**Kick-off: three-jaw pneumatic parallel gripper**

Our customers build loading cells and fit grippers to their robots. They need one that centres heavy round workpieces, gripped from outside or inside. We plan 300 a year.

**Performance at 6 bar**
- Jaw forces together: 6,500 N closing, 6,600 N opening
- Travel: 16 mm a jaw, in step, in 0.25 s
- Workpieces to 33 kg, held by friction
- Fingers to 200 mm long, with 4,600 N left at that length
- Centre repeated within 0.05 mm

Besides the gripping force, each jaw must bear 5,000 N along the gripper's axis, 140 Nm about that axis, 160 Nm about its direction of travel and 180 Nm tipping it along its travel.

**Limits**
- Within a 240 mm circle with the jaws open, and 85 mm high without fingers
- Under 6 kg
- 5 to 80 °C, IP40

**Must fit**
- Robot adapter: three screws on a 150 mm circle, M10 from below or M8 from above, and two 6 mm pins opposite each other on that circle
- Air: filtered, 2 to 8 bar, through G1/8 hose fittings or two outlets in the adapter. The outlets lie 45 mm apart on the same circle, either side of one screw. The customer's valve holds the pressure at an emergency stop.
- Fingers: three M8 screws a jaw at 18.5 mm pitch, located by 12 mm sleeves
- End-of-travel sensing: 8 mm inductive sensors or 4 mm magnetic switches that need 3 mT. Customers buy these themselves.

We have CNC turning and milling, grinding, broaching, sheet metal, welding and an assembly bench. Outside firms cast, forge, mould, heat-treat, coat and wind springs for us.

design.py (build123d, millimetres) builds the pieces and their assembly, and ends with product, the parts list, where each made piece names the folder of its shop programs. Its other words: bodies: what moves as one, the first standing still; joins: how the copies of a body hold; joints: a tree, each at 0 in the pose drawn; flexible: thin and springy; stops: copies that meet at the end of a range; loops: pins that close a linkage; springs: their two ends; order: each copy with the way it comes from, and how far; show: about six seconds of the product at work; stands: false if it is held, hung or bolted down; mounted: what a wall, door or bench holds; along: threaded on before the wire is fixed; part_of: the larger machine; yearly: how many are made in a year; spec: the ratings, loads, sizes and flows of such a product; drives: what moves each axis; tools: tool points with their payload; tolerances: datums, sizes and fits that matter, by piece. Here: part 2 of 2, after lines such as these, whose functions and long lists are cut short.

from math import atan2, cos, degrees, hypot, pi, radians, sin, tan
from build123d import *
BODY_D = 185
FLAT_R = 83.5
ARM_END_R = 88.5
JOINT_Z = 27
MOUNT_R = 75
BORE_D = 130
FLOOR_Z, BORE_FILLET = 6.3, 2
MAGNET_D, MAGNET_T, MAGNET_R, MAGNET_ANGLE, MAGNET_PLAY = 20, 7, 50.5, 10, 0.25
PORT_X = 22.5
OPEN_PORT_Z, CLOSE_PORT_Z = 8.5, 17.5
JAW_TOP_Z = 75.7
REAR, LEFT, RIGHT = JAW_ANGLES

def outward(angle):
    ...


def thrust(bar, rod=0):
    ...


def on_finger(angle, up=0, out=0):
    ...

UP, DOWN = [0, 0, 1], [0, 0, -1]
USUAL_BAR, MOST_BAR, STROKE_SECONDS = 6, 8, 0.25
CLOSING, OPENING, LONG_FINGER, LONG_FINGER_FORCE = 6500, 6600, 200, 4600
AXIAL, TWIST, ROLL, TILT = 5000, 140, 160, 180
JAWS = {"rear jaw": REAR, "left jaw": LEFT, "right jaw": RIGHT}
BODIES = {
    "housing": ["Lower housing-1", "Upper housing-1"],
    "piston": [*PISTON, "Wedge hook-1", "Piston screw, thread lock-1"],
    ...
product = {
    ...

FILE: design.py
    "spec": {
        "grams": 5100,
        "size": [BODY_D, FLAT_R + ARM_END_R, JAW_TOP_Z],
        "ip": 40,
        "celsius": [5, 80],
        "mates": [["Lower housing-1", "G1/8"], ["Lower housing-1", "M10"], ["Lower housing-1", f"PCD {2 * MOUNT_R}"], ["Base jaw-1", "M8"]],
        # With greased ramps and guides, at a friction of 0.075
        "work": [{"drive": "piston", "by": "fluid", "out": "rear jaw", "travel": 16, "newtons": OPENING / 3, "rated": thrust(USUAL_BAR)}],
        "loads": [{"in": "Lower housing-1", "bar": MOST_BAR},
                  *[{"on": BODIES[body][0], "newtons": CLOSING / 3, "way": outward(a), "at": on_finger(a)} for body, a in JAWS.items()],
                  {"on": "Base jaw-2", "newtons": LONG_FINGER_FORCE / 3 + 1000 * TILT / LONG_FINGER, "way": outward(LEFT), "at": on_finger(LEFT, up=LONG_FINGER)},
                  {"on": "Base jaw-3", "newtons": 1000 * ROLL / LONG_FINGER, "way": outward(RIGHT + 90), "at": on_finger(RIGHT, up=LONG_FINGER)},
                  {"on": "Base jaw-3", "newtons": 1000 * TWIST / LONG_FINGER, "way": outward(RIGHT + 90), "at": on_finger(RIGHT, out=LONG_FINGER)},
                  {"on": "Base jaw-1", "newtons": AXIAL, "way": UP, "at": on_finger(REAR)}],
        # Each port feeds one side of the piston, and the piston's seal parts the two.
        "flows": [{"of": "air", "bar": MOST_BAR, "in": [-PORT_X, 2 - FLAT_R, OPEN_PORT_Z], "out": [0, 2 - BORE_D / 2, FLOOR_Z + 0.8], "bore": 3},
                  {"of": "air", "bar": MOST_BAR, "in": [PORT_X, 2 - FLAT_R, CLOSE_PORT_Z], "out": [0, -MAGNET_R, JOINT_Z], "bore": 3}],
    },
}
